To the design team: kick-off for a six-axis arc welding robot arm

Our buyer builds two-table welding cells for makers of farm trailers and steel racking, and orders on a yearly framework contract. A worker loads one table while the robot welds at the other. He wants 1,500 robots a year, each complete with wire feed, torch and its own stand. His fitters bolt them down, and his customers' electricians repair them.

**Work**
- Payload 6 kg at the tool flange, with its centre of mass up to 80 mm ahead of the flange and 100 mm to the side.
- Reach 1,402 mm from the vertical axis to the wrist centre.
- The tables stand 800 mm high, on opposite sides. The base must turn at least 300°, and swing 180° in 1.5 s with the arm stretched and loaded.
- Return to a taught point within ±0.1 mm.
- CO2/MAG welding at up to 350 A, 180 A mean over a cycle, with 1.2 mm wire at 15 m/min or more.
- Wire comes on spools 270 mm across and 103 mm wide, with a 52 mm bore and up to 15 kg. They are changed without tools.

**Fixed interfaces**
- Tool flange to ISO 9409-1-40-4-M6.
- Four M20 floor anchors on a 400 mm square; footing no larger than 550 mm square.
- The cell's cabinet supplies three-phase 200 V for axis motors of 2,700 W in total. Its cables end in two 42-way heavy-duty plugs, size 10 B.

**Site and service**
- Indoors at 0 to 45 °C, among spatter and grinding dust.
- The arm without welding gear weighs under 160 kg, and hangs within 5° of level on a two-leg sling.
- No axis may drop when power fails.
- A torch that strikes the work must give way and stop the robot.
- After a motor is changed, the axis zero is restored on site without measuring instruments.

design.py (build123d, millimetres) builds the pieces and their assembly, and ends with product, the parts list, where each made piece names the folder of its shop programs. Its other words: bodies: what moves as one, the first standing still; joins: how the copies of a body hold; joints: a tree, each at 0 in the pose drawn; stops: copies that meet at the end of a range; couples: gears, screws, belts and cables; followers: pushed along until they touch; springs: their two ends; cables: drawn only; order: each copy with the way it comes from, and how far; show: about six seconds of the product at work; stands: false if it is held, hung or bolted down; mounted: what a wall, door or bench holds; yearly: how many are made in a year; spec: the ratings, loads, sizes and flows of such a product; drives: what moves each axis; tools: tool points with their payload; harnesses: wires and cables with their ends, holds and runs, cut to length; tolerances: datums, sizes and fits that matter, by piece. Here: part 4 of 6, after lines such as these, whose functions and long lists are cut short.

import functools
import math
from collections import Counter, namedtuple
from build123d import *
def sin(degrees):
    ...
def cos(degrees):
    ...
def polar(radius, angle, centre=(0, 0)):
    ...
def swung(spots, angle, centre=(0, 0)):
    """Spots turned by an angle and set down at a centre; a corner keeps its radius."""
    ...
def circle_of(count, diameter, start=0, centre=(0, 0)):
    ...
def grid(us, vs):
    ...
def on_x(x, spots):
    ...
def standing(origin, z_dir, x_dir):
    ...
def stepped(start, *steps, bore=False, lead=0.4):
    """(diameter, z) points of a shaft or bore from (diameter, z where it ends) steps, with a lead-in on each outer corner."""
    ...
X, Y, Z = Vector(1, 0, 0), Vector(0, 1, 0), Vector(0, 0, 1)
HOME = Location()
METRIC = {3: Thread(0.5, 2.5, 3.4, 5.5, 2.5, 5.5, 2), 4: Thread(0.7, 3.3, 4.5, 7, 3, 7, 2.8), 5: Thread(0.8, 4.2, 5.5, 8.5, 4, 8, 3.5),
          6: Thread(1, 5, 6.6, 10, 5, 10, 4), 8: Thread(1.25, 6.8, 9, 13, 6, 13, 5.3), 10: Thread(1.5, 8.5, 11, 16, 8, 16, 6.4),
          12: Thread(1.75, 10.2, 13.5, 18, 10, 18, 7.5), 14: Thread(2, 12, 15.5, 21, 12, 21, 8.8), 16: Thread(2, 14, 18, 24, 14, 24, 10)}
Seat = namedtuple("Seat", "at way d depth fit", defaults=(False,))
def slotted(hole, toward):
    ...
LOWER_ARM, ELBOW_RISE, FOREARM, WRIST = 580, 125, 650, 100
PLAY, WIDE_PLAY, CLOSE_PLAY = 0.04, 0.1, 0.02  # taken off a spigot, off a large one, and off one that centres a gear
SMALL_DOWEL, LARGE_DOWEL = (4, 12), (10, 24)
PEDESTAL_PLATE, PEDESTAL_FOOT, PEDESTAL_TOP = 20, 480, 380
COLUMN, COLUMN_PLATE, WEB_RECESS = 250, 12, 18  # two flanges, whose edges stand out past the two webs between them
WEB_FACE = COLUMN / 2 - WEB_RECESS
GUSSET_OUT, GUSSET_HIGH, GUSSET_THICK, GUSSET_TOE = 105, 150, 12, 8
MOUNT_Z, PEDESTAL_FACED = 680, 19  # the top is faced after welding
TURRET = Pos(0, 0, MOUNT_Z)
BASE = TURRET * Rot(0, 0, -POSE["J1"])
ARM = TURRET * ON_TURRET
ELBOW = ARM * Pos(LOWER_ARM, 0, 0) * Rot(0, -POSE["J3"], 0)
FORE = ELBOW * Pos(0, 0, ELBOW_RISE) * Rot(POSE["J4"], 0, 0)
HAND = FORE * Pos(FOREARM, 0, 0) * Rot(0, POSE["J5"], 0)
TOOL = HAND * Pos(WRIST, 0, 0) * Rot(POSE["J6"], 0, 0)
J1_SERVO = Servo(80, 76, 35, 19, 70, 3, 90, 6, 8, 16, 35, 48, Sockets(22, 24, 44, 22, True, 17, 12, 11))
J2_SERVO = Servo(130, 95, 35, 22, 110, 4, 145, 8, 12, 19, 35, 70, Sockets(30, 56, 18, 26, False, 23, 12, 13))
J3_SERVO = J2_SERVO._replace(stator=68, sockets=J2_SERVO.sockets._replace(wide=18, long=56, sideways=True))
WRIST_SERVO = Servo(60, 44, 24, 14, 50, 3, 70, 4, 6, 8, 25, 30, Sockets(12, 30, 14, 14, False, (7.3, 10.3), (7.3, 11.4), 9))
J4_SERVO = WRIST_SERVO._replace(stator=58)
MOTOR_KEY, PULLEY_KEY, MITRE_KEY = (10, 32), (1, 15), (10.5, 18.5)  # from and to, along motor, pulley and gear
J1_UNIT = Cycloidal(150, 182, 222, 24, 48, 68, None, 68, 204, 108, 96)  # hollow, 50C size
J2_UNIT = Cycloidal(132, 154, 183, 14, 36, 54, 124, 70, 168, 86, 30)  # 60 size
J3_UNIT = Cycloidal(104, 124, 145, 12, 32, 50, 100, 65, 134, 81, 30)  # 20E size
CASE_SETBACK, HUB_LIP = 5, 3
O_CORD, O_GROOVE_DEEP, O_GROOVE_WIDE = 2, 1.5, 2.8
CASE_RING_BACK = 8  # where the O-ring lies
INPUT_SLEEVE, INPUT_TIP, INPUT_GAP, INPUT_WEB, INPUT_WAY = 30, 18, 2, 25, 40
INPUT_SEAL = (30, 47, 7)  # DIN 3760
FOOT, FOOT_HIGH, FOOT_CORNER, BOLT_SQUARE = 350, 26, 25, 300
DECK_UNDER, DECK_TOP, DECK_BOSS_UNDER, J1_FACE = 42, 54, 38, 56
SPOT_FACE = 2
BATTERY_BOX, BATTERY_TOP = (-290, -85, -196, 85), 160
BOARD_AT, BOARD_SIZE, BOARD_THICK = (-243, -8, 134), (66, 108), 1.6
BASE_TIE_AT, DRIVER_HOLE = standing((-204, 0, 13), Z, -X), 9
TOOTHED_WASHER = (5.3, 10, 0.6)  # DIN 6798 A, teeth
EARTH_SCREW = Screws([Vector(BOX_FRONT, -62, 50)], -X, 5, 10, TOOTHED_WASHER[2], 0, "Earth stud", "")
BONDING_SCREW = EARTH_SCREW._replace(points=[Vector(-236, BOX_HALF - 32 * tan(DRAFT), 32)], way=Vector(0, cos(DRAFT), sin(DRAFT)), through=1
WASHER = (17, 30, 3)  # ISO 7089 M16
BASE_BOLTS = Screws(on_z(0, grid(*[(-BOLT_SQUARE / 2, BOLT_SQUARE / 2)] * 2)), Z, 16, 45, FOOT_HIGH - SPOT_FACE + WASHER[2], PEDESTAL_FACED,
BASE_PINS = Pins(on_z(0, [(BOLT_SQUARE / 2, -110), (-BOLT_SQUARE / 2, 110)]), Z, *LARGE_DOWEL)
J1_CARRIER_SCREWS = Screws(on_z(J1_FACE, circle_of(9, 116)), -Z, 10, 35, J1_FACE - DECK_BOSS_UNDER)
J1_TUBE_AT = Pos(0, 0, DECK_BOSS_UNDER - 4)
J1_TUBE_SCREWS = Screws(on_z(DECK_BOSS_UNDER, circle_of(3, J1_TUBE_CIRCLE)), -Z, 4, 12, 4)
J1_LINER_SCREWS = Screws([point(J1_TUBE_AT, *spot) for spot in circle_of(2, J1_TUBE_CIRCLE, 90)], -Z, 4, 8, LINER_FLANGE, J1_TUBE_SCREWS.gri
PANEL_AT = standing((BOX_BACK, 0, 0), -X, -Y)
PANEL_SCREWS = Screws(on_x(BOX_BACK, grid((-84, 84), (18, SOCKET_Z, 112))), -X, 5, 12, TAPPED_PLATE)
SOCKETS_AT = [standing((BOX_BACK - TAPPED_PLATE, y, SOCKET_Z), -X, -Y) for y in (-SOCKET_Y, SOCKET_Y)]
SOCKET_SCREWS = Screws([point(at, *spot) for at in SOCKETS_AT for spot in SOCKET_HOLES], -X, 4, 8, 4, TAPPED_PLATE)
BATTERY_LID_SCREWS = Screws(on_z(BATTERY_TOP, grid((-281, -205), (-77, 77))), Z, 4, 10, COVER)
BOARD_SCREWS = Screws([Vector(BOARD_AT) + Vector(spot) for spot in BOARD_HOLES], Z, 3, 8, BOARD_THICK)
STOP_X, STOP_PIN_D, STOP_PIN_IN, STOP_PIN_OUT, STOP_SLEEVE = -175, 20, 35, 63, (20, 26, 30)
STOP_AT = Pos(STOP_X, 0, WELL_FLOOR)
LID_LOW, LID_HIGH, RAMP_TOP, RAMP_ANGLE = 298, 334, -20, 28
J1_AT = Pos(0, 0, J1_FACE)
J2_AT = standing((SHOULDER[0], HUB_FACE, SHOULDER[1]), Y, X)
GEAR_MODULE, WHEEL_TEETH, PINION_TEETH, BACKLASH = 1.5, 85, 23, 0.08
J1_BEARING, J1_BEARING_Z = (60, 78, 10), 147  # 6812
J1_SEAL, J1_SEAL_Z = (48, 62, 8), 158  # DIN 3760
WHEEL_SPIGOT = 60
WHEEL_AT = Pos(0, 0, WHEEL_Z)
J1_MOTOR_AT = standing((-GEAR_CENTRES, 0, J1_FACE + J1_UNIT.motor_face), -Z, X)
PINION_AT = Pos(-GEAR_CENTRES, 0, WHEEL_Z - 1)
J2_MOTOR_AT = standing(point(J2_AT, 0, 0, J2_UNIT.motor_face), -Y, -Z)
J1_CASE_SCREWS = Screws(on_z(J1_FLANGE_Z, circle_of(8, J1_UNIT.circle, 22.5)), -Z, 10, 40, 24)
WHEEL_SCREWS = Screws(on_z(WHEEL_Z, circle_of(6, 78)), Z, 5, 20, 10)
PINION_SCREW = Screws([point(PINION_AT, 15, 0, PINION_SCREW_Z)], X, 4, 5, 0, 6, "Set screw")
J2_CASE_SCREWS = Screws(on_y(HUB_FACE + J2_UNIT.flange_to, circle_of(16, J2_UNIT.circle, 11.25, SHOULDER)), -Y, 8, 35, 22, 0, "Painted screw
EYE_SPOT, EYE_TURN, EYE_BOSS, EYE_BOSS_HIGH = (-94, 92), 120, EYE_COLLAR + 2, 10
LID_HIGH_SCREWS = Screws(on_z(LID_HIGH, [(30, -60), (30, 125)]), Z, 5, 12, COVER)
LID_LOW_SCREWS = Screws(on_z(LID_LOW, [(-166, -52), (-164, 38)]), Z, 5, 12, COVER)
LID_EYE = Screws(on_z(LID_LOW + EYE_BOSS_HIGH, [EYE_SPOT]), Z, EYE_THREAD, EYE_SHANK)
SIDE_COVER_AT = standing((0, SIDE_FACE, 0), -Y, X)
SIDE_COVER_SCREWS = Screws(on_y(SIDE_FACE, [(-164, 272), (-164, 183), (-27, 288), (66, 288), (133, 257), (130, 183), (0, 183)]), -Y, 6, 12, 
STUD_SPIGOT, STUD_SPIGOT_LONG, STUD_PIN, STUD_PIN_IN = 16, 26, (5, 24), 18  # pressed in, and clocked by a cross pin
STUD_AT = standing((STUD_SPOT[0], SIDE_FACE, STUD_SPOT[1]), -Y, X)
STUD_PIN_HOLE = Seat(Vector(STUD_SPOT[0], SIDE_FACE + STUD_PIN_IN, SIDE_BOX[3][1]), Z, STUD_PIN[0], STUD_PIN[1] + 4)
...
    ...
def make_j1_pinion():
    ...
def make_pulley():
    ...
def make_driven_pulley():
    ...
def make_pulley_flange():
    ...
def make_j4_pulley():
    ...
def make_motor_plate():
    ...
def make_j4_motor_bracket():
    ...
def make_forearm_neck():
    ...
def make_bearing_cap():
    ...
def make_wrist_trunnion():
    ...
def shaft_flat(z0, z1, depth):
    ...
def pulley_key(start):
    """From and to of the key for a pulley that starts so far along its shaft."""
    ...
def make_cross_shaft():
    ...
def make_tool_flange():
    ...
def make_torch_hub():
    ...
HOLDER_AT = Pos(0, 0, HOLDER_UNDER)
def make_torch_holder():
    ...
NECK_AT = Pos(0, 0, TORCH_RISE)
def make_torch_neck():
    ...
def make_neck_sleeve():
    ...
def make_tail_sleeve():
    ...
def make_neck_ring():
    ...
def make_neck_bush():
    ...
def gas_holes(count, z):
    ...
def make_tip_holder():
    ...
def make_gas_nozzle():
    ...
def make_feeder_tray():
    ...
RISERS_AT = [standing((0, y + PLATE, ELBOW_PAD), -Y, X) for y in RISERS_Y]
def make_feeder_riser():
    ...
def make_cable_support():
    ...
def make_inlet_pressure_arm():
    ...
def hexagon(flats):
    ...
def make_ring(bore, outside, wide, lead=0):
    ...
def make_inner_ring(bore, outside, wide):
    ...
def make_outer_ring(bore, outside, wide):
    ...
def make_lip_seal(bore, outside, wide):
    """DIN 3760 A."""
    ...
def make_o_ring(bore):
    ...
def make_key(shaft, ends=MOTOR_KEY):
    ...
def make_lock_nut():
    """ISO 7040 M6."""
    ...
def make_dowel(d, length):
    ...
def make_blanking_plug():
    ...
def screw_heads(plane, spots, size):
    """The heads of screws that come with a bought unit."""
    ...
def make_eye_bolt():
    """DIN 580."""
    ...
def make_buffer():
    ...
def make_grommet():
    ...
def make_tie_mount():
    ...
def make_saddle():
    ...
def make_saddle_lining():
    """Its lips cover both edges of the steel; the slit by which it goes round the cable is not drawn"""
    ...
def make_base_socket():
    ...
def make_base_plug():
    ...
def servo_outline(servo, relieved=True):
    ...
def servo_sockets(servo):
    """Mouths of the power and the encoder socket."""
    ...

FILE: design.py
@functools.cache
def make_stator(servo):
    with BuildPart() as stator:
        prism(level(0), pierced(servo_outline(servo, False), *discs(METRIC[servo.screw].clear, circle_of(4, servo.circle, 45))), -servo.flange)
        prism(level(-servo.flange), servo_outline(servo), servo.flange - servo.stator)
        turned(stepped(-1, (servo.spigot - CLOSE_PLAY, servo.spigot_high)))
        shield = servo.flange + 2
        turned([(servo.shaft + 0.06, -servo.stator), (servo.shaft + 0.06, 5 - servo.stator), (servo.rotor + 1, 5 - servo.stator),
                (servo.rotor + 1, -shield), (servo.shaft + 0.06, -shield), (servo.shaft + 0.06, servo.spigot_high)], mode=CUT)
    return stator.part


@functools.cache
def make_rotor(servo):
    with BuildPart() as rotor:
        turned(stepped(-servo.stator - servo.brake - servo.encoder / 2, (servo.shaft, 5.5 - servo.stator), (servo.rotor, -servo.flange - 2.5), (servo.shaft, servo.shaft_long)))
        if servo.shaft > WRIST_SERVO.shaft:
            add(make_key(servo.shaft), mode=CUT)
            tap(input_screw(servo, HOME))
        else:
            add(make_key(servo.shaft, pulley_key(PULLEY_OUT)), mode=CUT)
    return rotor.part


@functools.cache
def make_brake(servo):
    block, back = servo.sockets, level(-servo.stator - servo.brake)
    with BuildPart() as brake:
        prism(back, pierced(servo_outline(servo), disc(servo.shaft + 0.5)), servo.brake)
        prism(back, rect(servo.frame / 2, -block.wide / 2, servo.frame / 2 + block.out, block.wide / 2, 1), block.long)
        for mouth, size in zip(servo_sockets(servo), (block.power, block.signal)):
            prism(mouth, oblong(*size) if isinstance(size, tuple) else pierced(disc(size), disc(size - 4)), -block.deep, mode=CUT)
    return brake.part


@functools.cache
def make_encoder(servo):
    radius = servo.frame / 2
    with BuildPart() as encoder:
        spun([(servo.shaft / 2 + 0.5, 0), (radius, 0), (radius, -0.35 * servo.encoder, 2), (0.86 * radius, -0.4 * servo.encoder), (0.82 * radius, -servo.encoder, 3),
              (0, -servo.encoder), (0, -0.6 * servo.encoder), (servo.shaft / 2 + 0.5, -0.6 * servo.encoder)], Pos(0, 0, -servo.stator - servo.brake))
        if servo.frame == J2_SERVO.frame:  # the cap's ears and screws
            ears, top = circle_of(4, servo.frame - 3, 23), Plane((0, 0, -servo.stator - servo.brake - 0.3 * servo.encoder), X, -Z)
            prism(top.offset(2), discs(12, ears), -0.3 * servo.encoder - 2)
            screw_heads(top.offset(2), ears, 4)
    return encoder.part


# ---------------------------------------------------------------- cycloidal reducers: output face on z = 0
def case_ring(unit):
    return unit.body - 2 * O_GROOVE_DEEP


def make_reducer_case(unit, screws, at):
    groove, pilot = unit.case_to - CASE_RING_BACK - O_GROOVE_WIDE / 2, unit.body - CLOSE_PLAY
    with BuildPart() as case:
        turned(stepped(CASE_SETBACK, (pilot, unit.flange_from), (unit.flange, unit.flange_to), (pilot, unit.case_to), lead=1),
               stepped(CASE_SETBACK, (unit.carrier + 0.06, 12), (unit.carrier + 8.06, unit.case_to - 12), (unit.carrier + 0.06, unit.case_to), bore=True))
        prism(level(groove), pierced(disc(unit.flange), disc(case_ring(unit))), O_GROOVE_WIDE, mode=CUT)
        clear(screws, at=at)
    return case.part


def make_reducer_carrier(unit, screws, at, pin=None):
    back = [(unit.back, unit.long)] if unit.back else []
    steps = [(unit.carrier - WIDE_PLAY, CASE_SETBACK), (unit.carrier, 12.05), (unit.carrier + 8, unit.case_to - 12.05), (unit.carrier, unit.case_to - 1), *back]
    end, middle = steps[-1][1], unit.ring + O_CORD
    bore = ((57, 52), (92.1, end)) if unit is J1_UNIT else ((INPUT_TIP + 2, 20), (INPUT_SLEEVE + 1, end))
    with BuildPart() as carrier:
        turned(stepped(0, *steps), stepped(0, *bore, bore=True))
        extrude(pierced(disc(middle + O_GROOVE_WIDE), disc(middle - O_GROOVE_WIDE)), O_GROOVE_DEEP, mode=CUT)
        tap(screws, at=at)
        if pin:
            drill(*pin.holes(at=at))
    return carrier.part


def make_centre_gear():
    with BuildPart() as gear:
        turned(stepped(-19.95, (92, 0)), stepped(-19.95, (51, -5), (WHEEL_SPIGOT, 0), bore=True))
        tap(WHEEL_SCREWS, at=WHEEL_AT)
    return gear.part


def make_input_gear():
    """On the motor's shaft; its teeth are not drawn."""
    start, floor = J2_SERVO.spigot_high + INPUT_GAP, J2_SERVO.shaft_long
    with BuildPart() as gear:
        turned(stepped(start, (INPUT_SLEEVE, floor + 3), (INPUT_TIP, floor + INPUT_WEB), lead=1),
               stepped(start, (J2_SERVO.shaft + 0.02, floor), (METRIC[6].clear, floor + INPUT_WEB), bore=True, lead=0.3))
        extrude(keyway(J2_SERVO.shaft), floor - 1, mode=CUT)
    return gear.part


# ---------------------------------------------------------------- strain wave units with their crossed roller bearings
def make_j4_housing():
    with BuildPart() as housing:
        turned(stepped(0, (J4_HOUSING - WIDE_PLAY, J4_HOUSING_LONG)),
               stepped(0, (J4_SHAFT + 0.06, 8), (J4_OUTPUT + 4.06, 22), (J4_OUTPUT + 0.06, J4_HOUSING_LONG), bore=True))
        clear(J4_HOUSING_SCREWS, at=J4_AT)
    return housing.part


J4_OUTPUT_AT = ALONG_X * Pos(0, 0, J4_FACE)


def make_j4_output():
    with BuildPart() as output:
        turned(stepped(8.05, (J4_OUTPUT + 4, 21.95), (J4_OUTPUT - PLAY, J4_LONG)), stepped(8.05, (61.1, 38), (J4_SHAFT + 0.06, J4_LONG), bore=True))
        tap(J4_OUTPUT_SCREWS, at=J4_OUTPUT_AT)
    return output.part


def make_j4_wave_generator():
    with BuildPart() as generator:
        turned(stepped(-J4_SHAFT_BACK, (J4_SHAFT - PLAY / 2, 26), (61, 37.9), (J4_SHAFT, J4_LONG - 1)), stepped(-J4_SHAFT_BACK, (J4_BORE, J4_LONG - 1), bore=True))
        shaft_flat(-28, -18, J4_FLAT)
    return generator.part


# The input shaft runs in a sealed 698 bearing in the housing and a 688 in the output, one on each side of the wave generator
J5_BACK, J5_CAM = 5.5, (-6, -1)
J5_REAR_BEARING, J5_PILOT_BEARING = (19, -0.5, J5_BACK), (16, -14.5, -9.5)  # diameter, from and to; drawn as journals


def make_j5_housing():
    with BuildPart() as housing:
        turned(stepped(-13, (WAVE_BODY - PLAY, 0), (J5_FLANGE, J5_FLANGE_THICK), (30, J5_BACK), lead=0.2),
               stepped(-13, (J5_OUTPUT + 0.06, -11), (52.06, J5_CAM[0] - 0.45), (42.1, J5_REAR_BEARING[1]), (J5_REAR_BEARING[0] + 0.06, J5_BACK), bore=True, lead=0.2))
        clear(J5_HOUSING_SCREWS, at=J5_AT)
    return housing.part


def make_j5_output():
    with BuildPart() as output:
        turned(stepped(-CHEEK_SEAT - J5_OUT_FACE, (J5_OUTPUT - PLAY, -10.95), (52, J5_CAM[0] - 0.5)))
        rods([Z * (J5_PILOT_BEARING[1] - 0.1)], Z, J5_PILOT_BEARING[0] + 0.06, 10, CUT)
        tap(J5_OUTPUT_SCREWS, at=J5_OUTPUT_AT)
    return output.part


def make_j5_wave_generator():
    (pilot, start, pilot_to), (rear, rear_from, rear_to) = J5_PILOT_BEARING, J5_REAR_BEARING
    with BuildPart() as generator:
        turned(stepped(start, (pilot, pilot_to), (10, J5_CAM[0]), (42, J5_CAM[1]), (10, rear_from), (rear, rear_to), (8 - PLAY / 2, 26)))
        add(make_key(WRIST_SERVO.shaft, pulley_key(PLATE_SEAT + PULLEY_OUT - CHEEK_SEAT)), mode=CUT)
    return generator.part


def make_j6_housing():
    with BuildPart() as housing:
        turned(stepped(-J6_NOSE_LONG, (J6_NOSE, -J6_BODY_LONG), (WAVE_BODY - PLAY, 0), (SNOUT_D, J6_FLANGE_THICK)),
               stepped(-J6_NOSE_LONG, (12.06, -17), (42.1, -4), (56.06, 5), (J6_OUTPUT + 0.06, J6_FLANGE_THICK), bore=True, lead=0.2))
        sink(head_seats(J6_HOUSING_SCREWS, 6.2, 2, J6_AT))
        clear(J6_HOUSING_SCREWS, at=J6_AT)
    return housing.part


J6_OUTPUT_AT = ALONG_X * Pos(0, 0, SNOUT_FACE - WRIST)


def make_j6_output():
    with BuildPart() as output:
        turned(stepped(-3.95, (56, 4.95), (J6_OUTPUT, J6_OUT_FACE)))
        sink([Seat(Vector(0, 0, J6_OUT_FACE), Z, FLANGE_SPIGOT, 4, True)])
        cut_slots(slotted(*DRIVE_PIN.holes(-1, at=J6_OUTPUT_AT), Z * J6_OUT_FACE))
        tap(FLANGE_SCREWS, at=J6_OUTPUT_AT)
    return output.part


def make_j6_wave_generator():
    with BuildPart() as generator:
        turned(stepped(8 - SNOUT_FACE, (8 - PLAY / 2, MITRE_BACK + SPACER[2] - SNOUT_FACE), (12, -16.9), (42, -4.1)))
        add(make_key(WRIST_SERVO.shaft, MITRE_KEY).translate(Z * -SNOUT_FACE), mode=CUT)
    return generator.part


@functools.cache
def make_mitre_gear():
    """Its cone's apex is the origin; the teeth are the involutes of the back cone."""
    pitch = MITRE_MODULE * MITRE_TEETH / 2
    cone = pitch / sin(45)
    small = 1 - MITRE_FACE / cone

    def on_back_cone(radius, angle=0, size=1):
        return Vector(*polar(radius * sin(45), angle / sin(45)), 2 * pitch - radius * cos(45)) * size

    tip, root = on_back_cone(cone + MITRE_MODULE), on_back_cone(cone - 2 * MITRE_MODULE)
    flank = tooth_gap(MITRE_MODULE, MITRE_TEETH / cos(45), BACKLASH)
    gap = Solid.make_loft([gap_wire(*([on_back_cone(r, way * a, size) for r, a in flank] for way in (-1, 1))) for size in (small - 0.05, 1.05)], True)
    with BuildPart() as gear:
        spun([(4, root.Z * small), (root.X * small, root.Z * small), (tip.X * small, tip.Z * small), (tip.X, tip.Z), (root.X, root.Z),
              (MITRE_HUB / 2, root.Z), (MITRE_HUB / 2, MITRE_BACK), (4, MITRE_BACK)])
        add([Rot(0, 0, 360 * k / MITRE_TEETH) * gap for k in range(MITRE_TEETH)], mode=CUT)
        extrude(keyway(WRIST_SERVO.shaft), MITRE_BACK, mode=CUT)
        tap(mitre_screw())
    return gear.part


def make_belt(length, teeth):
    """The belt's back, lying on the tips of a motor pulley at the origin and of its mate along x."""
    span = belt_centres(length, teeth)

    def loop(extra):
        near, far = (pulley_d(count) / 2 + extra for count in (SMALL_TEETH, teeth))
        touch = 90 + math.degrees(math.asin((far - near) / span))
        a, b, c, d = polar(near, touch), polar(near, -touch), polar(far, -touch, (span, 0)), polar(far, touch, (span, 0))
        return Face(Wire([Edge.make_three_point_arc(a, (-near, 0), b), Edge.make_line(b, c), Edge.make_three_point_arc(c, (span + far, 0), d), Edge.make_line(d, a)]))

    with BuildPart() as belt:
        extrude(pierced(loop(BELT_BACK), loop(0.02)), BELT_WIDE, Z)
    return belt.part


# ---------------------------------------------------------------- welding equipment
def make_sensor_body():
    with BuildPart() as body:
        soft_prism(level(SENSOR_HEAD), oblong(52, 56, 17), SENSOR_FROM - SENSOR_HEAD, 4)
        prism(level(SENSOR_FROM + 2), rect(-HOLDER_WIDE / 2, HOLDER_UNDER + HOLDER_THICK - TORCH_RISE, HOLDER_WIDE / 2, -10), SENSOR_HEAD - SENSOR_FROM - 2)
        lid = Plane((0, 29.5, (SENSOR_FROM + SENSOR_HEAD) / 2 + 2), X, Y)  # over the switch
        prism(lid, oblong(26, 40, 3), -4)
        screw_heads(lid, grid((-8, 8), (-15, 15)), 3)
        rods([Z * SENSOR_FROM], Z, SENSOR_BORE, SENSOR_HEAD - SENSOR_FROM, CUT)
        drill(*SENSOR_PINS.holes(at=TORCH_AT))
        tap(SENSOR_SCREWS, at=TORCH_AT)
    return body.part


def make_sensor_boot():
    with BuildPart() as boot:
        spun([(SENSOR_BORE / 2, SENSOR_HEAD), (31, SENSOR_HEAD, 2), (31, 116, 2), (27, 119, 1), (31, 125, 3), (31, 143, 6), (23, CHUCK_FROM, 2),
              (CHUCK_BORE / 2 + 3, CHUCK_FROM), (SENSOR_BORE / 2, 125)])
    return boot.part


def make_sensor_chuck():
    with BuildPart() as chuck:
        turned(stepped(CHUCK_FROM, (CHUCK_D, CHUCK_SLIT_FROM), (CHUCK_D - 2, CHUCK_SLIT_FROM + CHUCK_SLIT), (CHUCK_D, CHUCK_TO - 3), (30, CHUCK_TO), lead=1),
               stepped(CHUCK_FROM, (CHUCK_BORE, BUSH_FROM), (BUSH_D, CHUCK_TO), bore=True, lead=0.1))
        prism(level(CHUCK_SLIT_FROM + CHUCK_SLIT), rect(-11, 12, 11, 22, 3), 15)  # ears of the clamp
        prism(level(BUSH_FROM), rect(-BUSH_D / 2 - 1, -6, -NECK_FLAT - CLOSE_PLAY, 6), NECK_FLAT_LONG - 0.5)
        for spot in circle_of(3, 35, 30):
            screw_heads(Plane((*spot, CHUCK_FROM + 9), Z, spot), [(0, 0)], 3)
        prism(level(CHUCK_SLIT_FROM), rect(-20, 0, 20, 24), CHUCK_SLIT, mode=CUT)
        prism(level(CHUCK_SLIT_FROM), rect(-CHUCK_SLIT / 2, 0, CHUCK_SLIT / 2, 24), CHUCK_TO - CHUCK_SLIT_FROM, mode=CUT)
        sink(head_seats(NECK_SCREW, 9, 12, TORCH_AT))
        clear(NECK_SCREW, at=TORCH_AT)
        tap(NECK_SCREW, CHUCK_SET_SCREW, at=TORCH_AT)
    return chuck.part


INSULATOR_FROM = NECK_SLEEVE.end + RING_BEYOND
INSULATOR_CORE = [(18.4, INSULATOR_FROM), (18.4, INSULATOR_THREAD[1]), (15.4, INSULATOR_THREAD[1]), (15.4, DIFFUSER_FROM)]


def make_torch_insulator():
    with BuildPart() as insulator:
        turned(INSULATOR_CORE, stepped(INSULATOR_FROM, (CONDUCTOR.d + 0.2, TIP_COLLAR), INSULATOR_THREAD, (12.4, DIFFUSER_FROM), bore=True, lead=0.1))
    return insulator.part


def make_insulator_shell():
    with BuildPart() as shell:
        turned(stepped(INSULATOR_FROM, (20, NOZZLE_FROM), (NOZZLE_THREAD[0], DIFFUSER_FROM), lead=0.2), INSULATOR_CORE)
    return shell.part

def make_gas_diffuser():
    with BuildPart() as diffuser:
        turned(stepped(DIFFUSER_FROM, (16.8, DIFFUSER_COLLAR), (14, DIFFUSER_HOLE_Z + 3), (12.6, DIFFUSER_TO), lead=0.1),
               [(12.2, DIFFUSER_FROM), (12.2, DIFFUSER_HOLE_Z + 1.5), (TIP_NOSE + 0.2, DIFFUSER_HOLE_Z + 1.5), (TIP_NOSE + 0.2, DIFFUSER_TO)])
        gas_holes(DIFFUSER_HOLES, DIFFUSER_HOLE_Z)
    return diffuser.part


def make_contact_tip():
    """M6 x 45, with the wire that stands out of it."""
    with BuildPart() as tip:
        turned([(6, TIP_HOLDER_LONG - 8), (6, TIP_HOLDER_LONG), (8.5, TIP_HOLDER_LONG), (8.5, NOZZLE_TO - 14), (5, NOZZLE_TO - 1), (WIRE, NOZZLE_TO - 1), (WIRE, NOZZLE_TO + STICK_OUT)])
    return tip.part


def make_torch_cable_nut():
    """It screws onto the conductor's tail, and seats on its end."""
    with BuildPart() as nut:
        turned(stepped(NUT_FROM, (NUT_COLLAR, CONDUCTOR.start + 1)))
        prism(level(CONDUCTOR.start), hexagon(NUT_FLATS), TAIL_THREAD - 1)
        rods([Z * CONDUCTOR.start], Z, CONDUCTOR.d, TAIL_THREAD, CUT)
        Hole(CONDUCTOR.bore / 2)
    return nut.part


def make_torch_cable_boot():
    with BuildPart() as boot:
        turned([(22, TORCH_BOOT_BACK), (CABLE_BOOT_D, TORCH_BOOT_BACK + 20), (CABLE_BOOT_D, NUT_FROM)])
        Hole(CONDUCTOR.bore / 2)
    return boot.part


def make_terminal_cover():
    """Rolled over the tightened nut, it laps the cable's boot and the neck's sleeve, so that nothing live is bare."""
    room, stretch = NUT_FLATS / cos(30) + 0.2, 0.6
    with BuildPart() as cover:
        turned([(NUT_COVER_D, NUT_COVER_FROM), (NUT_COVER_D, TAIL_SLEEVE_FROM + 1), (NECK_SLEEVE.d + 4, NUT_COVER_TO)],
               stepped(NUT_COVER_FROM, (CABLE_BOOT_D - stretch, NUT_FROM), (room, TAIL_SLEEVE_FROM), (NECK_SLEEVE.d - stretch, NUT_COVER_TO), bore=True, lead=0.2))
    return cover.part


def make_torch_cable_sheath():
    """A spatter sheath round the boot and the sensor's lead, drawn in by two ties."""
    with BuildPart() as sheath:
        turned([(31, -88), (33, -76), (30, -73), (34, -68), (34, -34), (30, -30), (34, -26), (33, NUT_COVER_FROM)], [(CABLE_BOOT_D, -88), (CABLE_BOOT_D, NUT_COVER_FROM)])
    return sheath.part


WIRE_AT = standing((0, *WIRE_LINE), X, Y)
FEEDER_TAPS = [INLET_THREAD, OUTLET_SCREWS, FEED_GEAR_SCREWS, ROLL_SCREWS, PRESSURE_PIVOTS, *HOOD_PIVOTS]


def make_feeder_frame():
    rod_y, rod_z = ROD_PIVOT
    lifted = swung([(KNOB_X + NOSE_HALF - NOSE_CORNER - PRESSURE_PIVOT[0], NOSE_TOP - NOSE_CORNER - PRESSURE_PIVOT[1])], PRESSURE_LIFT, PRESSURE_PIVOT)[0]
    with BuildPart() as frame:
        extrude(outline([(-84, -36, 6), (-48, -36, 6), (-48, FEEDER_SIDE, 6), (8, FEEDER_SIDE, 6), (8, 82, 6), (-84, 82, 6)]), FEEDER_BASE)
        prism(side(FEED_GEAR_Y), rect(FEEDER_BACK, FEEDER_BASE - 1, FEEDER_FRONT, FEEDER_HIGH, 3), FEED_GEAR_Y - FEED_FACE)
        for way, outer in ((-1, FEEDER_BACK), (1, FEEDER_FRONT)):  # end walls, each with a ledge for the arm and a clevis for the tension rod
            for inner, top in ((KNOB_X + 6, NOSE_UNDER), (KNOB_X + GRIP_D / 2 + 1, FEEDER_HIGH)):
                wall = outline([(FEEDER_SIDE, END_WALL_UNDER, HOOD_KNUCKLE), (FEED_FACE, END_WALL_UNDER), (FEED_FACE, top), (FEEDER_SIDE, top)])
                prism(across(outer), wall, FEED_X + way * inner - outer)
            prism(across(FEED_X + way * CLEVIS_FROM), rect(FEEDER_SIDE + 2, rod_z - 13, rod_y + 7, rod_z + 8, 3), way * 17)
            slot = outline([(FEEDER_SIDE, rod_z - ROD_D / 2), (rod_y - 9, rod_z - ROD_D / 2), (rod_y - 9, rod_z - 8), (rod_y + 8, rod_z - 8), (rod_y + 8, rod_z + 9), (FEEDER_SIDE, rod_z + 9)])
            prism(across(FEED_X + way * KNOB_X - ROD_D / 2 - ROD_PLAY), slot, ROD_D + 2 * ROD_PLAY, mode=CUT)
        reach = KNOB_X + NOSE_HALF + 2  # the arms lie in a pocket, whose roof ends their lift
        half = [(24, WIRE_LINE[1] + 1), (KNOB_X + 2, NOSE_UNDER - 2), (KNOB_X + 6, NOSE_UNDER), (reach, NOSE_UNDER), (reach, lifted[1] + NOSE_CORNER)]
        prism(Plane(PRESSURE_AT), outline([*half, *((-x, z) for x, z in half[::-1])]), END_PLAY - ARM_SHOULDER, mode=CUT)
        rods(FEEDER_SOCKETS, -X, 12, 14)
        prism(side(FEED_GEAR_Y - 1), oblong(22, 9, 2, (FEED_X, WIRE_LINE[1] - 4)), FEED_GEAR_Y + 14)  # middle wire guide, on its stem
        prism(side(WIRE_LINE[0] + 7), oblong(24, 13, 3, (FEED_X, WIRE_LINE[1] - 2.5)), 14)
        rods([FEED_PINION], Y, FEED_MODULE * (FEED_PINION_TEETH + 3), FEED_GEAR_Y - FEED_FACE, CUT)
        rods(on_x(FEEDER_FRONT, [WIRE_LINE]), -X, OUTLET_SPIGOT, 10, CUT)
        rods(on_x(FEEDER_BACK, [ROD_PIVOT]), X, ROD_PIN[0], FEEDER_FRONT - FEEDER_BACK, CUT)
        clear(FEEDER_SCREWS)
        tap(*FEEDER_TAPS)
        rods(INLET_THREAD.points, X, WIRE + 0.8, FEEDER_FRONT - FEEDER_BACK, CUT)
    return frame.part


def feed_gear(teeth):
    turned(stepped(1.1, (FEED_MODULE * (teeth + 2), 9), lead=0.2))
    extrude(spur_gaps(teeth, FEED_MODULE), 9, Z, mode=CUT)


@functools.cache
def make_feed_roll():
    groove = FEED_PINION.Y - WIRE_LINE[0]
    with BuildPart() as roll:
        feed_gear(ROLL_TEETH)
        rim = ROLL_D - 0.4
        turned([(30, 9), (30, 11), (rim, 11), (rim, groove - ROLL_GROOVE), (rim - 2 * ROLL_GROOVE, groove), (rim, groove + ROLL_GROOVE),
                (rim, 25), (rim - 2, 26), (18, 26), (18, ROLL_SCREWS.grip - 2.3)])
        Hole(ROLL_AXLE / 2)
    return roll.part


@functools.cache
def make_roll_axle():
    with BuildPart() as axle:
        turned(stepped(0, (16, 1), (ROLL_AXLE - PLAY, ROLL_SCREWS.grip - 2), (16, ROLL_SCREWS.grip), lead=0.2))
        Hole(METRIC[ROLL_SCREWS.size].clear / 2)
    return axle.part


def make_feed_pinion():
    """With the gear motor's output shaft."""
    with BuildPart() as pinion:
        feed_gear(FEED_PINION_TEETH)
        turned(stepped(-46, (FEED_SHAFT - PLAY, 11)))
    return pinion.part


def make_feeder_gear_case():
    with BuildPart() as case:
        soft_prism(side(FEED_GEAR_Y), disc(92, FEED_GEAR), -82, 10)
        rods(FEED_GEAR_SCREWS.points, Y, 20, FEED_GEAR_SCREWS.grip)
        clear(FEED_GEAR_SCREWS)
        turned(stepped(-40, (44, FEED_MOTOR_FROM - FEED_MOTOR_SCREWS.grip), (72, FEED_MOTOR_FROM), lead=3), at=FEED_MOTOR_AT)
        rods([FEED_PINION], Y, FEED_SHAFT, 46.1, CUT)
        clear(FEED_MOTOR_SCREWS)
    return case.part


def make_feeder_motor():
    with BuildPart() as motor:
        spun([(0, FEED_MOTOR_FROM), (FEED_MOTOR_D / 2, FEED_MOTOR_FROM), (FEED_MOTOR_D / 2, 152, 6), (0, 152)])
        tap(FEED_MOTOR_SCREWS, at=FEED_MOTOR_AT)
    return motor.part


def make_feeder_outlet():
    y, z = WIRE_LINE
    with BuildPart() as outlet:
        turned(stepped(FEEDER_FRONT - 9, (OUTLET_SPIGOT - WIDE_PLAY, FEEDER_FRONT), (24, SLEEVE_FROM)), at=WIRE_AT)
        prism(across(FEEDER_FRONT), oblong(50, 32, 4, WIRE_LINE), OUTLET_FLANGE)
        prism(side(WELD_STUD[1]), rect(GAS_X - 10, GAS_PORT.Z, SLEEVE_FROM - 2, z - 2, 4), -28)
        prism(across(OUTLET_SLIT_X), oblong(19.5, 18, 3, (y, z + 9)), SLEEVE_FROM - OUTLET_SLIT_X - 1)  # ears of the clamp
        prism(across(OUTLET_SLIT_X), rect(y - 15, z, y + 15, z + 20), CHUCK_SLIT, mode=CUT)
        prism(across(OUTLET_SLIT_X), oblong(CHUCK_SLIT, 20, 0, (y, z + 10)), SLEEVE_FROM - OUTLET_SLIT_X, mode=CUT)
        sink([Seat(Vector(SLEEVE_FROM, y, z), X, POWER_PIN, SLEEVE_FROM - POWER_PIN_FROM, True)])
        clear(OUTLET_SCREWS, POWER_PIN_SCREW)
        tap(WELD_BOLT, POWER_PIN_SCREW)
        rods([Vector(SLEEVE_FROM, y, z)], -X, WIRE + 0.3, SLEEVE_FROM, CUT)
        rods([GAS_PORT], Z, GAS_WAY, z - GAS_PORT.Z, CUT)
    return outlet.part


def make_power_pin():
    with BuildPart() as pin:
        turned(stepped(POWER_PIN_FROM, (POWER_PIN - PLAY, POWER_PIN_TO - PIN_COLLAR_LONG), (PIN_COLLAR, POWER_PIN_TO), lead=1))
        for x, wide in ((GAS_X, 4), *((x, O_GROOVE_WIDE) for x in PIN_RINGS_X)):
            prism(level(x - wide / 2), pierced(disc(2 * POWER_PIN), disc(POWER_PIN - 2 * O_GROOVE_DEEP)), wide, mode=CUT)
        rods([Vector(0, -POWER_PIN, GAS_X)], Y, GAS_WAY, 2 * POWER_PIN, CUT)
        rods([Z * (GAS_X - GAS_WAY)], Z, WIRE_WAY, POWER_PIN_TO, CUT)
        Hole(WIRE / 2 + 0.05, POWER_PIN_TO)  # the liner's seal round the wire keeps the gas from leaving backward
    return pin.part


def make_gas_valve():
    long, wide, high = VALVE_SIZE
    with BuildPart() as valve:
        extrude(oblong(long, wide, 2), high)
        prism(level(high), oblong(wide + 4, wide, 4), COIL_HIGH)
        rods([Vector(-long / 2, 0, VALVE_PORT_Z)], X, GAS_WAY, long, CUT)
        tap(VALVE_SCREWS, at=VALVE_AT)
    return valve.part


def make_torch_cable_sleeve():
    with BuildPart() as sleeve:
        spun([(0, SLEEVE_FROM), (17, SLEEVE_FROM), (25, SLEEVE_FROM + 16, 12), (23, SLEEVE_TO - 50, 40), (17, SLEEVE_TO, 2), (0, SLEEVE_TO)])
        rods([Z * SLEEVE_FROM], Z, POWER_PIN - PLAY, POWER_PIN_TO - SLEEVE_FROM, CUT)
        rods([Z * POWER_PIN_TO], -Z, PIN_COLLAR, PIN_COLLAR_LONG, CUT)
        prism(side(-14), rect(-0.3, SLEEVE_FROM, 0.3, SLEEVE_TO), 14, mode=CUT)  # the seam of its two shells, and their screws
        prism(side(14), rect(-0.3, SLEEVE_FROM + 30, 0.3, SLEEVE_TO), -14, mode=CUT)
        wells, spots = Plane((-14, 0, SLEEVE_FROM), Z, -X), grid((26, 100), (-13, 13))
        prism(wells, discs(7, spots), 12, mode=CUT)
        screw_heads(wells, spots, 3)
        Hole(WIRE_WAY / 2, SLEEVE_TO)
    return sleeve.part


def make_inlet_boot():
    with BuildPart() as boot:
        turned([(20, INLET_TO), (29, INLET_TO + 15), (29, FEEDER_BACK - 12), (22, FEEDER_BACK - 10), (22, FEEDER_BACK)])
        rods([Z * FEEDER_BACK], Z, INLET_THREAD.size, INLET_THREAD.length)
        Hole(WIRE_WAY / 2, -INLET_TO)
    return boot.part


def make_outlet_boot():
    with BuildPart() as boot:
        turned([(16, -REEL_SHEET - OUTLET_THREAD_LONG), (16, 0), (46, 0), (46, 6), (24, 8), (24, 40), (30, 44), (30, 120), (23, 135), (19, OUTLET_BOOT)],
               [(WIRE_WAY, -REEL_SHEET - OUTLET_THREAD_LONG), (WIRE_WAY, OUTLET_BOOT)])
    return boot.part


def make_outlet_nut():
    with BuildPart() as nut:
        extrude(pierced(hexagon(24), disc(16)), 8)
    return nut.part


def make_spool():
    with BuildPart() as spool:
        turned(stepped(0, (SPOOL_D, SPOOL_CHEEK), (SPOOL_CORE, SPOOL_WIDE - SPOOL_CHEEK), (SPOOL_D, SPOOL_WIDE), lead=1), stepped(0, (SPOOL_BORE, SPOOL_WIDE), bore=True))
        panels = [outline(swung([(68, -7), (128, -14.5), (128, 14.5), (68, 7)], 15 * k)) for k in range(24)]
        for z, way in ((0, 1), (SPOOL_WIDE, -1)):
            prism(level(z), panels, 2.5 * way, mode=CUT)
            prism(level(z), pierced(disc(122), disc(76)), 45 * way, mode=CUT)
    return spool.part


def make_reel_knob():
    with BuildPart() as knob:
        extrude(pierced(disc(84), disc(SPRING_D + 4), *discs(28, circle_of(8, 98))), KNOB_HIGH)
    return knob.part


def make_knob_insert():
    with BuildPart() as insert:
        prism(level(KNOB_POCKET), pierced(disc(SPRING_D + 4), disc(KNOB_THREAD)), KNOB_HIGH - KNOB_POCKET)
    return insert.part


# ---------------------------------------------------------------- where the screws are
SCREWED = {
    "base": (BASE, [BASE_BOLTS, J1_CARRIER_SCREWS, J1_TUBE_SCREWS, J1_LINER_SCREWS, PANEL_SCREWS, SOCKET_SCREWS, BATTERY_LID_SCREWS, BOARD_SCREWS, BASE_TIE_SCREW,
                    EARTH_SCREW, BONDING_SCREW, J1_OUTLET]),
    "turret": (TURRET, [J1_CASE_SCREWS, J2_CASE_SCREWS, J1_MOTOR_SCREWS, J2_MOTOR_SCREWS, LID_HIGH_SCREWS, LID_LOW_SCREWS, SIDE_COVER_SCREWS, BACK_COVER_SCREWS,
                        TURRET_CLAMP_SCREWS, TURRET_CLAMP_BOLTS, DOG_SCREWS, POST_BOLTS, HUB_BOLTS, SPINDLE_BOLT, GUARD_SCREWS, TURRET_TIE_SCREW, J1_INLET, J2_INLET]),
    "J1 wheel": (TURRET, [WHEEL_SCREWS]), "J1 rotor": (TURRET, [PINION_SCREW]), "J2 rotor": (TURRET, [J2_INPUT_SCREW]),
    "lower arm": (ARM, [J2_CARRIER_SCREWS, J3_CARRIER_SCREWS, ARM_COVER_SCREWS, ARM_CLAMP_SCREWS, ARM_CLAMP_BOLTS, ARM_EARTH_SCREW, J2_OUTLET, J3_OUTLET]),
    "elbow": (ELBOW, [J3_CASE_SCREWS, J3_MOTOR_SCREWS, ELBOW_COVER_SCREWS, ELBOW_CLAMP_SCREWS, ELBOW_LID_SCREWS, J4_HOUSING_SCREWS, J4_BRACKET_SCREWS,
                      J4_PLATE_SCREWS, J4_MOTOR_SCREWS, RISER_FOOT_SCREWS, ELBOW_TIE_SCREW, ELBOW_CLAMP_BOLTS, J3_INLET, POINTER_SCREWS],
              FEEDER, [RISER_HEAD_SCREWS, ROLL_SCREWS, FEED_MOTOR_SCREWS, FEED_GEAR_SCREWS, FEEDER_SCREWS, SUPPORT_SCREWS, SADDLE_SCREWS,
                       VALVE_SCREWS, OUTLET_SCREWS, POWER_PIN_SCREW, WELD_BOLT]),
    **{f"pressure arm {k + 1}": (FEEDER, [screws]) for k, screws in enumerate(UPPER_ROLL_SCREWS)},
    "J3 rotor": (ELBOW, [J3_INPUT_SCREW]), "J4 rotor": (ELBOW, [PULLEY_SCREWS[0]]), "J4 input": (ELBOW, [J4_PULLEY_SCREW]),
    "forearm": (FORE, [J4_OUTPUT_SCREWS, J4_TUBE_SCREWS, ROOT_SCREWS, *FORE_COVER_SCREWS, J5_HOUSING_SCREWS, CAP_SCREWS, J5_PLATE_SCREWS, J6_PLATE_SCREWS,
                       J5_MOTOR_SCREWS, J6_MOTOR_SCREWS]),
    "J5 rotor": (FORE, [PULLEY_SCREWS[1]]), "J6 rotor": (FORE, [PULLEY_SCREWS[2]]), "J5 input": (FORE, [PULLEY_SCREWS[3]]),
    "wrist": (HAND, [J5_OUTPUT_SCREWS, TRUNNION_SCREWS, J6_HOUSING_SCREWS, *WRIST_PLUGS]),
    "cross shaft": (HAND, [PULLEY_SCREWS[4], MITRE_SCREWS[0]]), "J6 input": (HAND, [MITRE_SCREWS[1]]),
    "flange": (TOOL, [FLANGE_SCREWS, TORCH_HUB_SCREWS, HOLDER_SCREWS, SENSOR_SCREWS, NECK_SCREW, CHUCK_SET_SCREW]),
}
Fastener = namedtuple("Fastener", "copy body screws at")


def list_fasteners():
    count = Counter()
    for body, sets in SCREWED.items():
        for frame, patterns in zip(sets[::2], sets[1::2]):
            for screws, p in ((screws, p) for screws in patterns for p in screws.points):
                count[screws.name] += 1
                yield Fastener(f"{screws.name}-{count[screws.name]}", body, screws, frame * Location(Plane(p + screws.way * screws.grip, z_dir=screws.way)))


FASTENERS = list(list_fasteners())


def places(name):
    return [fastener.at for fastener in FASTENERS if fastener.screws.name == name]


FLOOR = BASE * Pos(0, 0, -MOUNT_Z)

COLUMN_FACES = [FLOOR * Rot(0, 0, 90 * k) * standing((out, 0, PEDESTAL_PLATE), X, Y) for k, out in enumerate((COLUMN / 2, WEB_FACE) * 2)]
BEHIND_FACE, GUSSET_AT = Pos(0, 0, -COLUMN_PLATE), standing((GUSSET_THICK / 2, 0, 0), -X, Z)
J1_MOTOR, J2_MOTOR, J3_MOTOR = TURRET * J1_MOTOR_AT, TURRET * J2_MOTOR_AT, ELBOW * J3_MOTOR_AT
WRIST_MOTORS = [ELBOW * J4_MOTOR_AT, FORE * J5_MOTOR_AT, FORE * J6_MOTOR_AT]
PULLEYS = [*(at * ON_SHAFT for at in WRIST_MOTORS), FORE * J5_PULLEY_AT, HAND * J6_PULLEY_AT]
ON_TEETH = Pos(0, 0, (TEETH_FROM + TEETH_TO - BELT_WIDE) / 2)
IN_GROOVE = Pos(0, 0, O_GROOVE_DEEP / 2)
GROMMETS = [TURRET * standing(J2_GROMMET, X, Y), ELBOW * standing(J3_GROMMET, Y, Z), ELBOW * standing(FEEDER_GROMMET, Z, Y), FORE * standing(ROOT_GROMMET, X, -Z)]
WIDE_CLAMPS = [TURRET * TURRET_CLAMP_AT, ELBOW * ELBOW_CLAMP_AT]
LOCK_NUTS = [FEEDER * standing(p, -Z, Y) for screws in (SUPPORT_SCREWS, RISER_HEAD_SCREWS, FEEDER_SCREWS) for p in screws.points]
TIE_MOUNTS = [BASE * BASE_TIE_AT, TURRET * TURRET_TIE_AT, ELBOW * ELBOW_TIE_AT]


def stud_places(frame, *patterns):
    return [frame * Location(Plane(screws.points[0] + screws.way * screws.grip, z_dir=screws.way)) for screws in patterns]


def pin_places(frame, *patterns):
    return [frame * Location(Plane(p - pins.way * pins.length / 2, z_dir=pins.way)) for pins in patterns for p in pins.points]


def washer_places(frame, screws):
    return [frame * Location(Plane(p + screws.way * (screws.grip - screws.washer), z_dir=screws.way)) for p in screws.points]


BUFFERS = stud_places(TURRET, *TURRET_BUFFERS) + stud_places(ARM, *ARM_BUFFERS)
ARM_PIVOTS, HOOD_HINGES = [FEEDER * standing(p, -Y, X) for p in PRESSURE_PIVOTS.points], stud_places(FEEDER, *HOOD_PIVOTS)
EARTH_POINTS = [frame * Location(Plane(s.points[0], z_dir=s.way)) for frame, s in ((BASE, EARTH_SCREW), (BASE, BONDING_SCREW), (ARM, ARM_EARTH_SCREW))]
SPACERS = [*(HAND * ALONG_Y * Pos(0, 0, y) for y in SPACERS_Y), HAND * MITRES_AT[1] * Pos(0, 0, MITRE_BACK)]  # chosen by thickness, they set the mesh

if __name__ == "__main__":
    assembly = Compound(children=[
        FLOOR * make_pedestal_foot(),  # Pedestal foot-1
        *[at * BEHIND_FACE * make_pedestal_flange() for at in COLUMN_FACES[::2]],  # Pedestal flange
        *[at * BEHIND_FACE * make_pedestal_web() for at in COLUMN_FACES[1::2]],  # Pedestal web
        *[at * GUSSET_AT * make_pedestal_gusset() for at in COLUMN_FACES],  # Pedestal gusset
        BASE * PEDESTAL_TOP_AT * make_pedestal_top(),  # Pedestal top-1
        *[at * make_dowel(*LARGE_DOWEL) for at in pin_places(BASE, BASE_PINS)],  # Base dowel
        BASE * make_base(),  # Base-1
        BASE * STOP_AT * make_stop_pin(),  # Stop pin-1
        BASE * STOP_AT * Pos(0, 0, STOP_PIN_OUT - STOP_SLEEVE[2]) * make_ring(*STOP_SLEEVE),  # Stop sleeve-1
        *[BASE * Pos(p + Z * (FOOT_HIGH - SPOT_FACE)) * make_ring(*WASHER) for p in BASE_BOLTS.points],  # Washer
        *[at * make_ring(*TOOTHED_WASHER) for at in EARTH_POINTS],  # Toothed lock washer
        BASE * PANEL_AT * make_connector_panel(),  # Connector panel-1
        *[BASE * at * make_base_socket() for at in SOCKETS_AT],  # Base socket
        *[BASE * at * make_base_plug() for at in SOCKETS_AT],  # Base plug
        BASE * Pos(BOARD_AT) * make_battery_board(),  # Battery board-1
        BASE * Pos(0, 0, BATTERY_TOP) * make_battery_lid(),  # Battery lid-1
        BASE * J1_TUBE_AT * make_j1_cable_tube(),  # J1 cable tube-1
        BASE * J1_TUBE_AT * make_j1_tube_liner(),  # J1 tube liner-1
        BASE * Pos(0, 0, DECK_BOSS_UNDER) * IN_GROOVE * make_o_ring(J1_SEAL[0]),  # J1 tube O-ring-1
        BASE * J1_AT * make_reducer_carrier(J1_UNIT, J1_CARRIER_SCREWS, J1_AT),  # J1 reducer carrier-1
        BASE * J1_AT * IN_GROOVE * make_o_ring(J1_UNIT.ring),  # J1 carrier O-ring-1

        TURRET * make_turret(),  # Turret-1
        TURRET * J1_AT * make_reducer_case(J1_UNIT, J1_CASE_SCREWS, J1_AT),  # J1 reducer case-1
        TURRET * J1_AT * Pos(0, 0, J1_UNIT.case_to - CASE_RING_BACK) * make_o_ring(case_ring(J1_UNIT)),  # J1 case O-ring-1
        TURRET * WHEEL_AT * make_centre_gear(),  # J1 reducer centre gear-1
        TURRET * WHEEL_AT * make_j1_gear_wheel(),  # J1 gear wheel-1
        TURRET * Pos(0, 0, J1_BEARING_Z) * make_inner_ring(*J1_BEARING),  # J1 bearing inner ring-1
        TURRET * Pos(0, 0, J1_BEARING_Z) * make_outer_ring(*J1_BEARING),  # J1 bearing outer ring-1
        TURRET * Pos(0, 0, J1_SEAL_Z + J1_SEAL[2]) * Rot(180, 0, 0) * make_lip_seal(*J1_SEAL),  # J1 lip seal-1
        TURRET * PINION_AT * make_j1_pinion(),  # J1 pinion-1
        J1_MOTOR * make_stator(J1_SERVO),  # J1 motor stator-1
        J1_MOTOR * make_rotor(J1_SERVO),  # J1 motor rotor-1
        J1_MOTOR * make_brake(J1_SERVO),  # J1 motor brake-1
        J1_MOTOR * make_encoder(J1_SERVO),  # J1 motor encoder-1
        J1_MOTOR * make_key(J1_SERVO.shaft),  # Pinion key-1
        TURRET * DOG_AT * make_stop_dog(),  # Stop dog-1
        TURRET * Pos(0, 0, LID_HIGH) * make_turret_lid(),  # Turret lid-1
        TURRET * SIDE_COVER_AT * make_turret_side_cover(),  # Turret side cover-1
        TURRET * BACK_COVER_AT * make_turret_back_cover(),  # Turret back cover-1
        TURRET * STUD_AT * make_lifting_stud(),  # Lifting stud-1
        TURRET * Pos(STUD_PIN_HOLE.at - Z * STUD_PIN[1]) * make_dowel(*STUD_PIN),  # Stud pin-1
        *[TURRET * Pos(eye.points[0]) * Rot(0, 0, angle) * make_eye_bolt() for eye, angle in ((LID_EYE, EYE_TURN), (STUD_EYE, 90))],  # Eye bolt
        *[at * make_buffer() for at in BUFFERS],  # Buffer
        *[at * make_grommet() for at in GROMMETS],  # Grommet
        *[at * make_tie_mount() for at in TIE_MOUNTS],  # Tie mount
        *[at * make_wide_clamp_body() for at in WIDE_CLAMPS],  # Wide clamp body
        *[at * CLAMP_CAP_AT * make_wide_clamp_cap() for at in WIDE_CLAMPS],  # Wide clamp cap

        TURRET * J2_AT * make_reducer_case(J2_UNIT, J2_CASE_SCREWS, J2_AT),  # J2 reducer case-1
        TURRET * J2_AT * Pos(0, 0, J2_UNIT.case_to - CASE_RING_BACK) * make_o_ring(case_ring(J2_UNIT)),  # J2 case O-ring-1
        ARM * J2_CARRIER_AT * make_reducer_carrier(J2_UNIT, J2_CARRIER_SCREWS, J2_CARRIER_AT, J2_PIN),  # J2 reducer carrier-1
        ARM * J2_CARRIER_AT * IN_GROOVE * make_o_ring(J2_UNIT.ring),  # J2 carrier O-ring-1
        J2_MOTOR * make_input_gear(),  # J2 reducer input gear-1
        J2_MOTOR * make_stator(J2_SERVO),  # J2 motor stator-1
        J2_MOTOR * make_rotor(J2_SERVO),  # J2 motor rotor-1
        J2_MOTOR * make_brake(J2_SERVO),  # J2 motor brake-1
        J2_MOTOR * make_encoder(J2_SERVO),  # J2 motor encoder-1
        *[at * make_key(J2_SERVO.shaft) for at in (J2_MOTOR, J3_MOTOR)],  # Input gear key
        *[at * Pos(0, 0, J2_SERVO.spigot_high + 1) * make_lip_seal(*INPUT_SEAL) for at in (J2_MOTOR, J3_MOTOR)],  # Input lip seal
        ARM * make_lower_arm(),  # Lower arm-1
        *[at * make_dowel(*LARGE_DOWEL) for at in pin_places(ARM, J2_PIN, J3_PIN)],  # Hub dowel
        *[at * make_ring(*J2_WASHER) for at in washer_places(ARM, J2_CARRIER_SCREWS)],  # J2 hub washer
        *[at * make_ring(*J3_WASHER) for at in washer_places(ARM, J3_CARRIER_SCREWS)],  # J3 hub washer
        ARM * ARM_COVER_AT * make_harness_cover(),  # Harness cover-1
        ARM * ARM_CLAMPS_AT[0] * make_root_clamp_body(),  # Root clamp body-1
        ARM * ARM_CLAMPS_AT[0] * CLAMP_CAP_AT * make_root_clamp_cap(),  # Root clamp cap-1
        ARM * ARM_CLAMPS_AT[1] * make_narrow_clamp_body(),  # Narrow clamp body-1
        ARM * ARM_CLAMPS_AT[1] * CLAMP_CAP_AT * make_narrow_clamp_cap(),  # Narrow clamp cap-1

        ELBOW * make_elbow_housing(),  # Elbow housing-1
        ELBOW * J3_AT * make_reducer_case(J3_UNIT, J3_CASE_SCREWS, J3_AT),  # J3 reducer case-1
        ELBOW * J3_AT * Pos(0, 0, J3_UNIT.case_to - CASE_RING_BACK) * make_o_ring(case_ring(J3_UNIT)),  # J3 case O-ring-1
        ARM * J3_CARRIER_AT * make_reducer_carrier(J3_UNIT, J3_CARRIER_SCREWS, J3_CARRIER_AT, J3_PIN),  # J3 reducer carrier-1
        ARM * J3_CARRIER_AT * IN_GROOVE * make_o_ring(J3_UNIT.ring),  # J3 carrier O-ring-1
        J3_MOTOR * make_input_gear(),  # J3 reducer input gear-1
        J3_MOTOR * make_stator(J3_SERVO),  # J3 motor stator-1
        J3_MOTOR * make_rotor(J3_SERVO),  # J3 motor rotor-1
        J3_MOTOR * make_brake(J3_SERVO),  # J3 motor brake-1
        J3_MOTOR * make_encoder(J3_SERVO),  # J3 motor encoder-1
        ELBOW * ELBOW_COVER_AT * make_elbow_side_cover(),  # Elbow side cover-1
        ELBOW * ELBOW_LID_AT * make_elbow_back_cover(),  # Elbow back cover-1
        ELBOW * POINTER_AT * make_elbow_pointer(),  # Elbow pointer-1

        WRIST_MOTORS[0] * make_stator(J4_SERVO),  # J4 motor stator-1
        WRIST_MOTORS[0] * make_rotor(J4_SERVO),  # J4 motor rotor-1
        WRIST_MOTORS[0] * make_brake(J4_SERVO),  # J4 motor brake-1
        WRIST_MOTORS[0] * make_encoder(J4_SERVO),  # J4 motor encoder-1
        *[at * make_stator(WRIST_SERVO) for at in WRIST_MOTORS[1:]],  # Wrist motor stator
        *[at * make_rotor(WRIST_SERVO) for at in WRIST_MOTORS[1:]],  # Wrist motor rotor
        *[at * make_brake(WRIST_SERVO) for at in WRIST_MOTORS[1:]],  # Wrist motor brake
        *[at * make_encoder(WRIST_SERVO) for at in WRIST_MOTORS[1:]],  # Wrist motor encoder
        *[at * make_motor_plate() for at in WRIST_MOTORS],  # Motor plate
        *[at * make_pulley() for at in PULLEYS[:3]],  # Pulley
        *[at * Pos(0, 0, TEETH_TO) * make_pulley_flange() for at in PULLEYS[:3]],  # Pulley flange
        *[at * make_driven_pulley() for at in PULLEYS[3:]],  # Driven pulley
        *[at * make_key(WRIST_SERVO.shaft, PULLEY_KEY) for at in PULLEYS],  # Pulley key
        PULLEYS[0] * ON_TEETH * make_belt(J4_BELT, LARGE_TEETH),  # J4 belt-1
        PULLEYS[1] * ON_TEETH * Rot(0, 0, 180) * make_belt(J5_BELT, SMALL_TEETH),  # J5 belt-1
        PULLEYS[2] * ON_TEETH * Rot(0, 0, 180) * make_belt(J6_BELT, SMALL_TEETH),  # J6 belt-1
        ELBOW * J4_BRACKET_AT * make_j4_motor_bracket(),  # J4 motor bracket-1
        ELBOW * J4_PULLEY_AT * make_j4_pulley(),  # J4 pulley-1
        ELBOW * J4_AT * make_j4_housing(),  # J4 reducer housing-1
        ELBOW * J4_AT * make_j4_wave_generator(),  # J4 reducer wave generator-1
        FORE * J4_OUTPUT_AT * make_j4_output(),  # J4 reducer output-1
        FORE * ALONG_X * make_forearm_neck(),  # Forearm neck-1
        FORE * J4_TUBE_AT * make_j4_cable_tube(),  # J4 cable tube-1
        FORE * make_forearm(),  # Forearm-1
        *[at * make_ring(*ROOT_WASHER) for at in washer_places(FORE, ROOT_SCREWS)],  # Root washer
        FORE * BLANK_AT * make_blanking_plug(),  # Blanking plug-1
        *[at * make_dowel(*SMALL_DOWEL) for at in pin_places(FORE, ROOT_PIN) + pin_places(TOOL, HOLDER_PINS, SENSOR_PINS)],  # Small dowel
        *[FORE * at * make_forearm_cover() for at in FORE_COVERS_AT],  # Forearm cover

        FORE * J5_AT * make_j5_housing(),  # J5 reducer housing-1
        FORE * J5_AT * make_j5_wave_generator(),  # J5 reducer wave generator-1
        HAND * J5_OUTPUT_AT * make_j5_output(),  # J5 reducer output-1
        FORE * CAP_AT * make_bearing_cap(),  # Bearing cap-1
        HAND * ALONG_Y * Pos(0, 0, SUPPORT_BEARING_Y) * make_outer_ring(*SUPPORT_BEARING),  # Wrist bearing outer ring-1
        HAND * ALONG_Y * Pos(0, 0, SUPPORT_BEARING_Y) * make_inner_ring(*SUPPORT_BEARING),  # Wrist bearing inner ring-1
        HAND * make_wrist_body(),  # Wrist body-1
        HAND * ALONG_Y * make_wrist_trunnion(),  # Wrist trunnion-1
        HAND * MITRES_AT[0] * make_cross_shaft(),  # Cross shaft-1
        *[HAND * ALONG_Y * Pos(0, 0, y) * make_outer_ring(*SHAFT_BEARING) for y in SHAFT_BEARINGS_Y],  # Shaft bearing outer ring
        *[HAND * ALONG_Y * Pos(0, 0, y) * make_inner_ring(*SHAFT_BEARING) for y in SHAFT_BEARINGS_Y],  # Shaft bearing inner ring
        *[at * make_ring(*SPACER) for at in SPACERS],  # Bearing spacer
        *[HAND * at * make_mitre_gear() for at in MITRES_AT],  # Mitre gear
        *[HAND * at * make_key(WRIST_SERVO.shaft, MITRE_KEY) for at in MITRES_AT],  # Mitre key
        HAND * J6_AT * make_j6_housing(),  # J6 reducer housing-1
        HAND * MITRES_AT[1] * Pos(0, 0, SNOUT_FACE) * make_j6_wave_generator(),  # J6 reducer wave generator-1
        TOOL * J6_OUTPUT_AT * make_j6_output(),  # J6 reducer output-1
        TOOL * ALONG_X * make_tool_flange(),  # Tool flange-1

        *[at * make_dowel(FLANGE_PIN, PIN_LONG) for at in pin_places(TOOL, TOOL_PIN, DRIVE_PIN)],  # Dowel
        TOOL * ALONG_X * make_torch_hub(),  # Torch hub-1
        TOOL * HOLDER_AT * make_torch_holder(),  # Torch holder-1
        TOOL * TORCH_AT * make_sensor_body(),  # Shock sensor body-1
        TOOL * TORCH_AT * make_sensor_boot(),  # Shock sensor boot-1
        TOOL * TORCH_AT * make_sensor_chuck(),  # Shock sensor chuck-1
        TOOL * TORCH_AT * make_torch_cable_sheath(),  # Torch cable sheath-1
        TOOL * TORCH_AT * make_torch_cable_nut(),  # Torch cable nut-1
        TOOL * TORCH_AT * make_torch_cable_boot(),  # Torch cable boot-1
        TOOL * TORCH_AT * make_terminal_cover(),  # Terminal cover-1
        TOOL * NECK_AT * make_torch_neck(),  # Torch neck-1
        TOOL * NECK_AT * make_neck_sleeve(),  # Neck sleeve-1
        TOOL * TORCH_AT * make_tail_sleeve(),  # Tail sleeve-1
        TOOL * TORCH_AT * make_neck_bush(),  # Neck bush-1
        TOOL * NECK_RING_AT * make_neck_ring(),  # Neck ring-1
        TOOL * TIP_AT * make_torch_insulator(),  # Torch insulator-1
        TOOL * TIP_AT * make_insulator_shell(),  # Insulator shell-1
        TOOL * TIP_AT * make_gas_diffuser(),  # Gas diffuser-1
        TOOL * TIP_AT * make_tip_holder(),  # Tip holder-1
        TOOL * TIP_AT * make_contact_tip(),  # Contact tip-1
        TOOL * TIP_AT * make_gas_nozzle(),  # Gas nozzle-1

        *[ELBOW * at * make_feeder_riser() for at in RISERS_AT],  # Feeder riser
        FEEDER * TRAY_AT * make_feeder_tray(),  # Feeder tray-1
        FEEDER * SUPPORT_AT * make_cable_support(),  # Cable support-1
        *[FEEDER * at * make_saddle() for at in SADDLES_AT],  # Cable saddle
        *[FEEDER * at * make_saddle_lining() for at in SADDLES_AT],  # Saddle lining
        *[at * make_lock_nut() for at in LOCK_NUTS],  # Lock nut
        FEEDER * make_feeder_frame(),  # Feeder frame-1
        *[FEEDER * at * make_feed_roll() for at in ROLLS_AT],  # Feed roll
        *[FEEDER * at * make_roll_axle() for at in ROLLS_AT],  # Roll axle
        FEEDER * FEED_PINION_AT * make_feed_pinion(),  # Feed pinion-1
        FEEDER * PRESSURE_AT * make_inlet_pressure_arm(),  # Inlet pressure arm-1
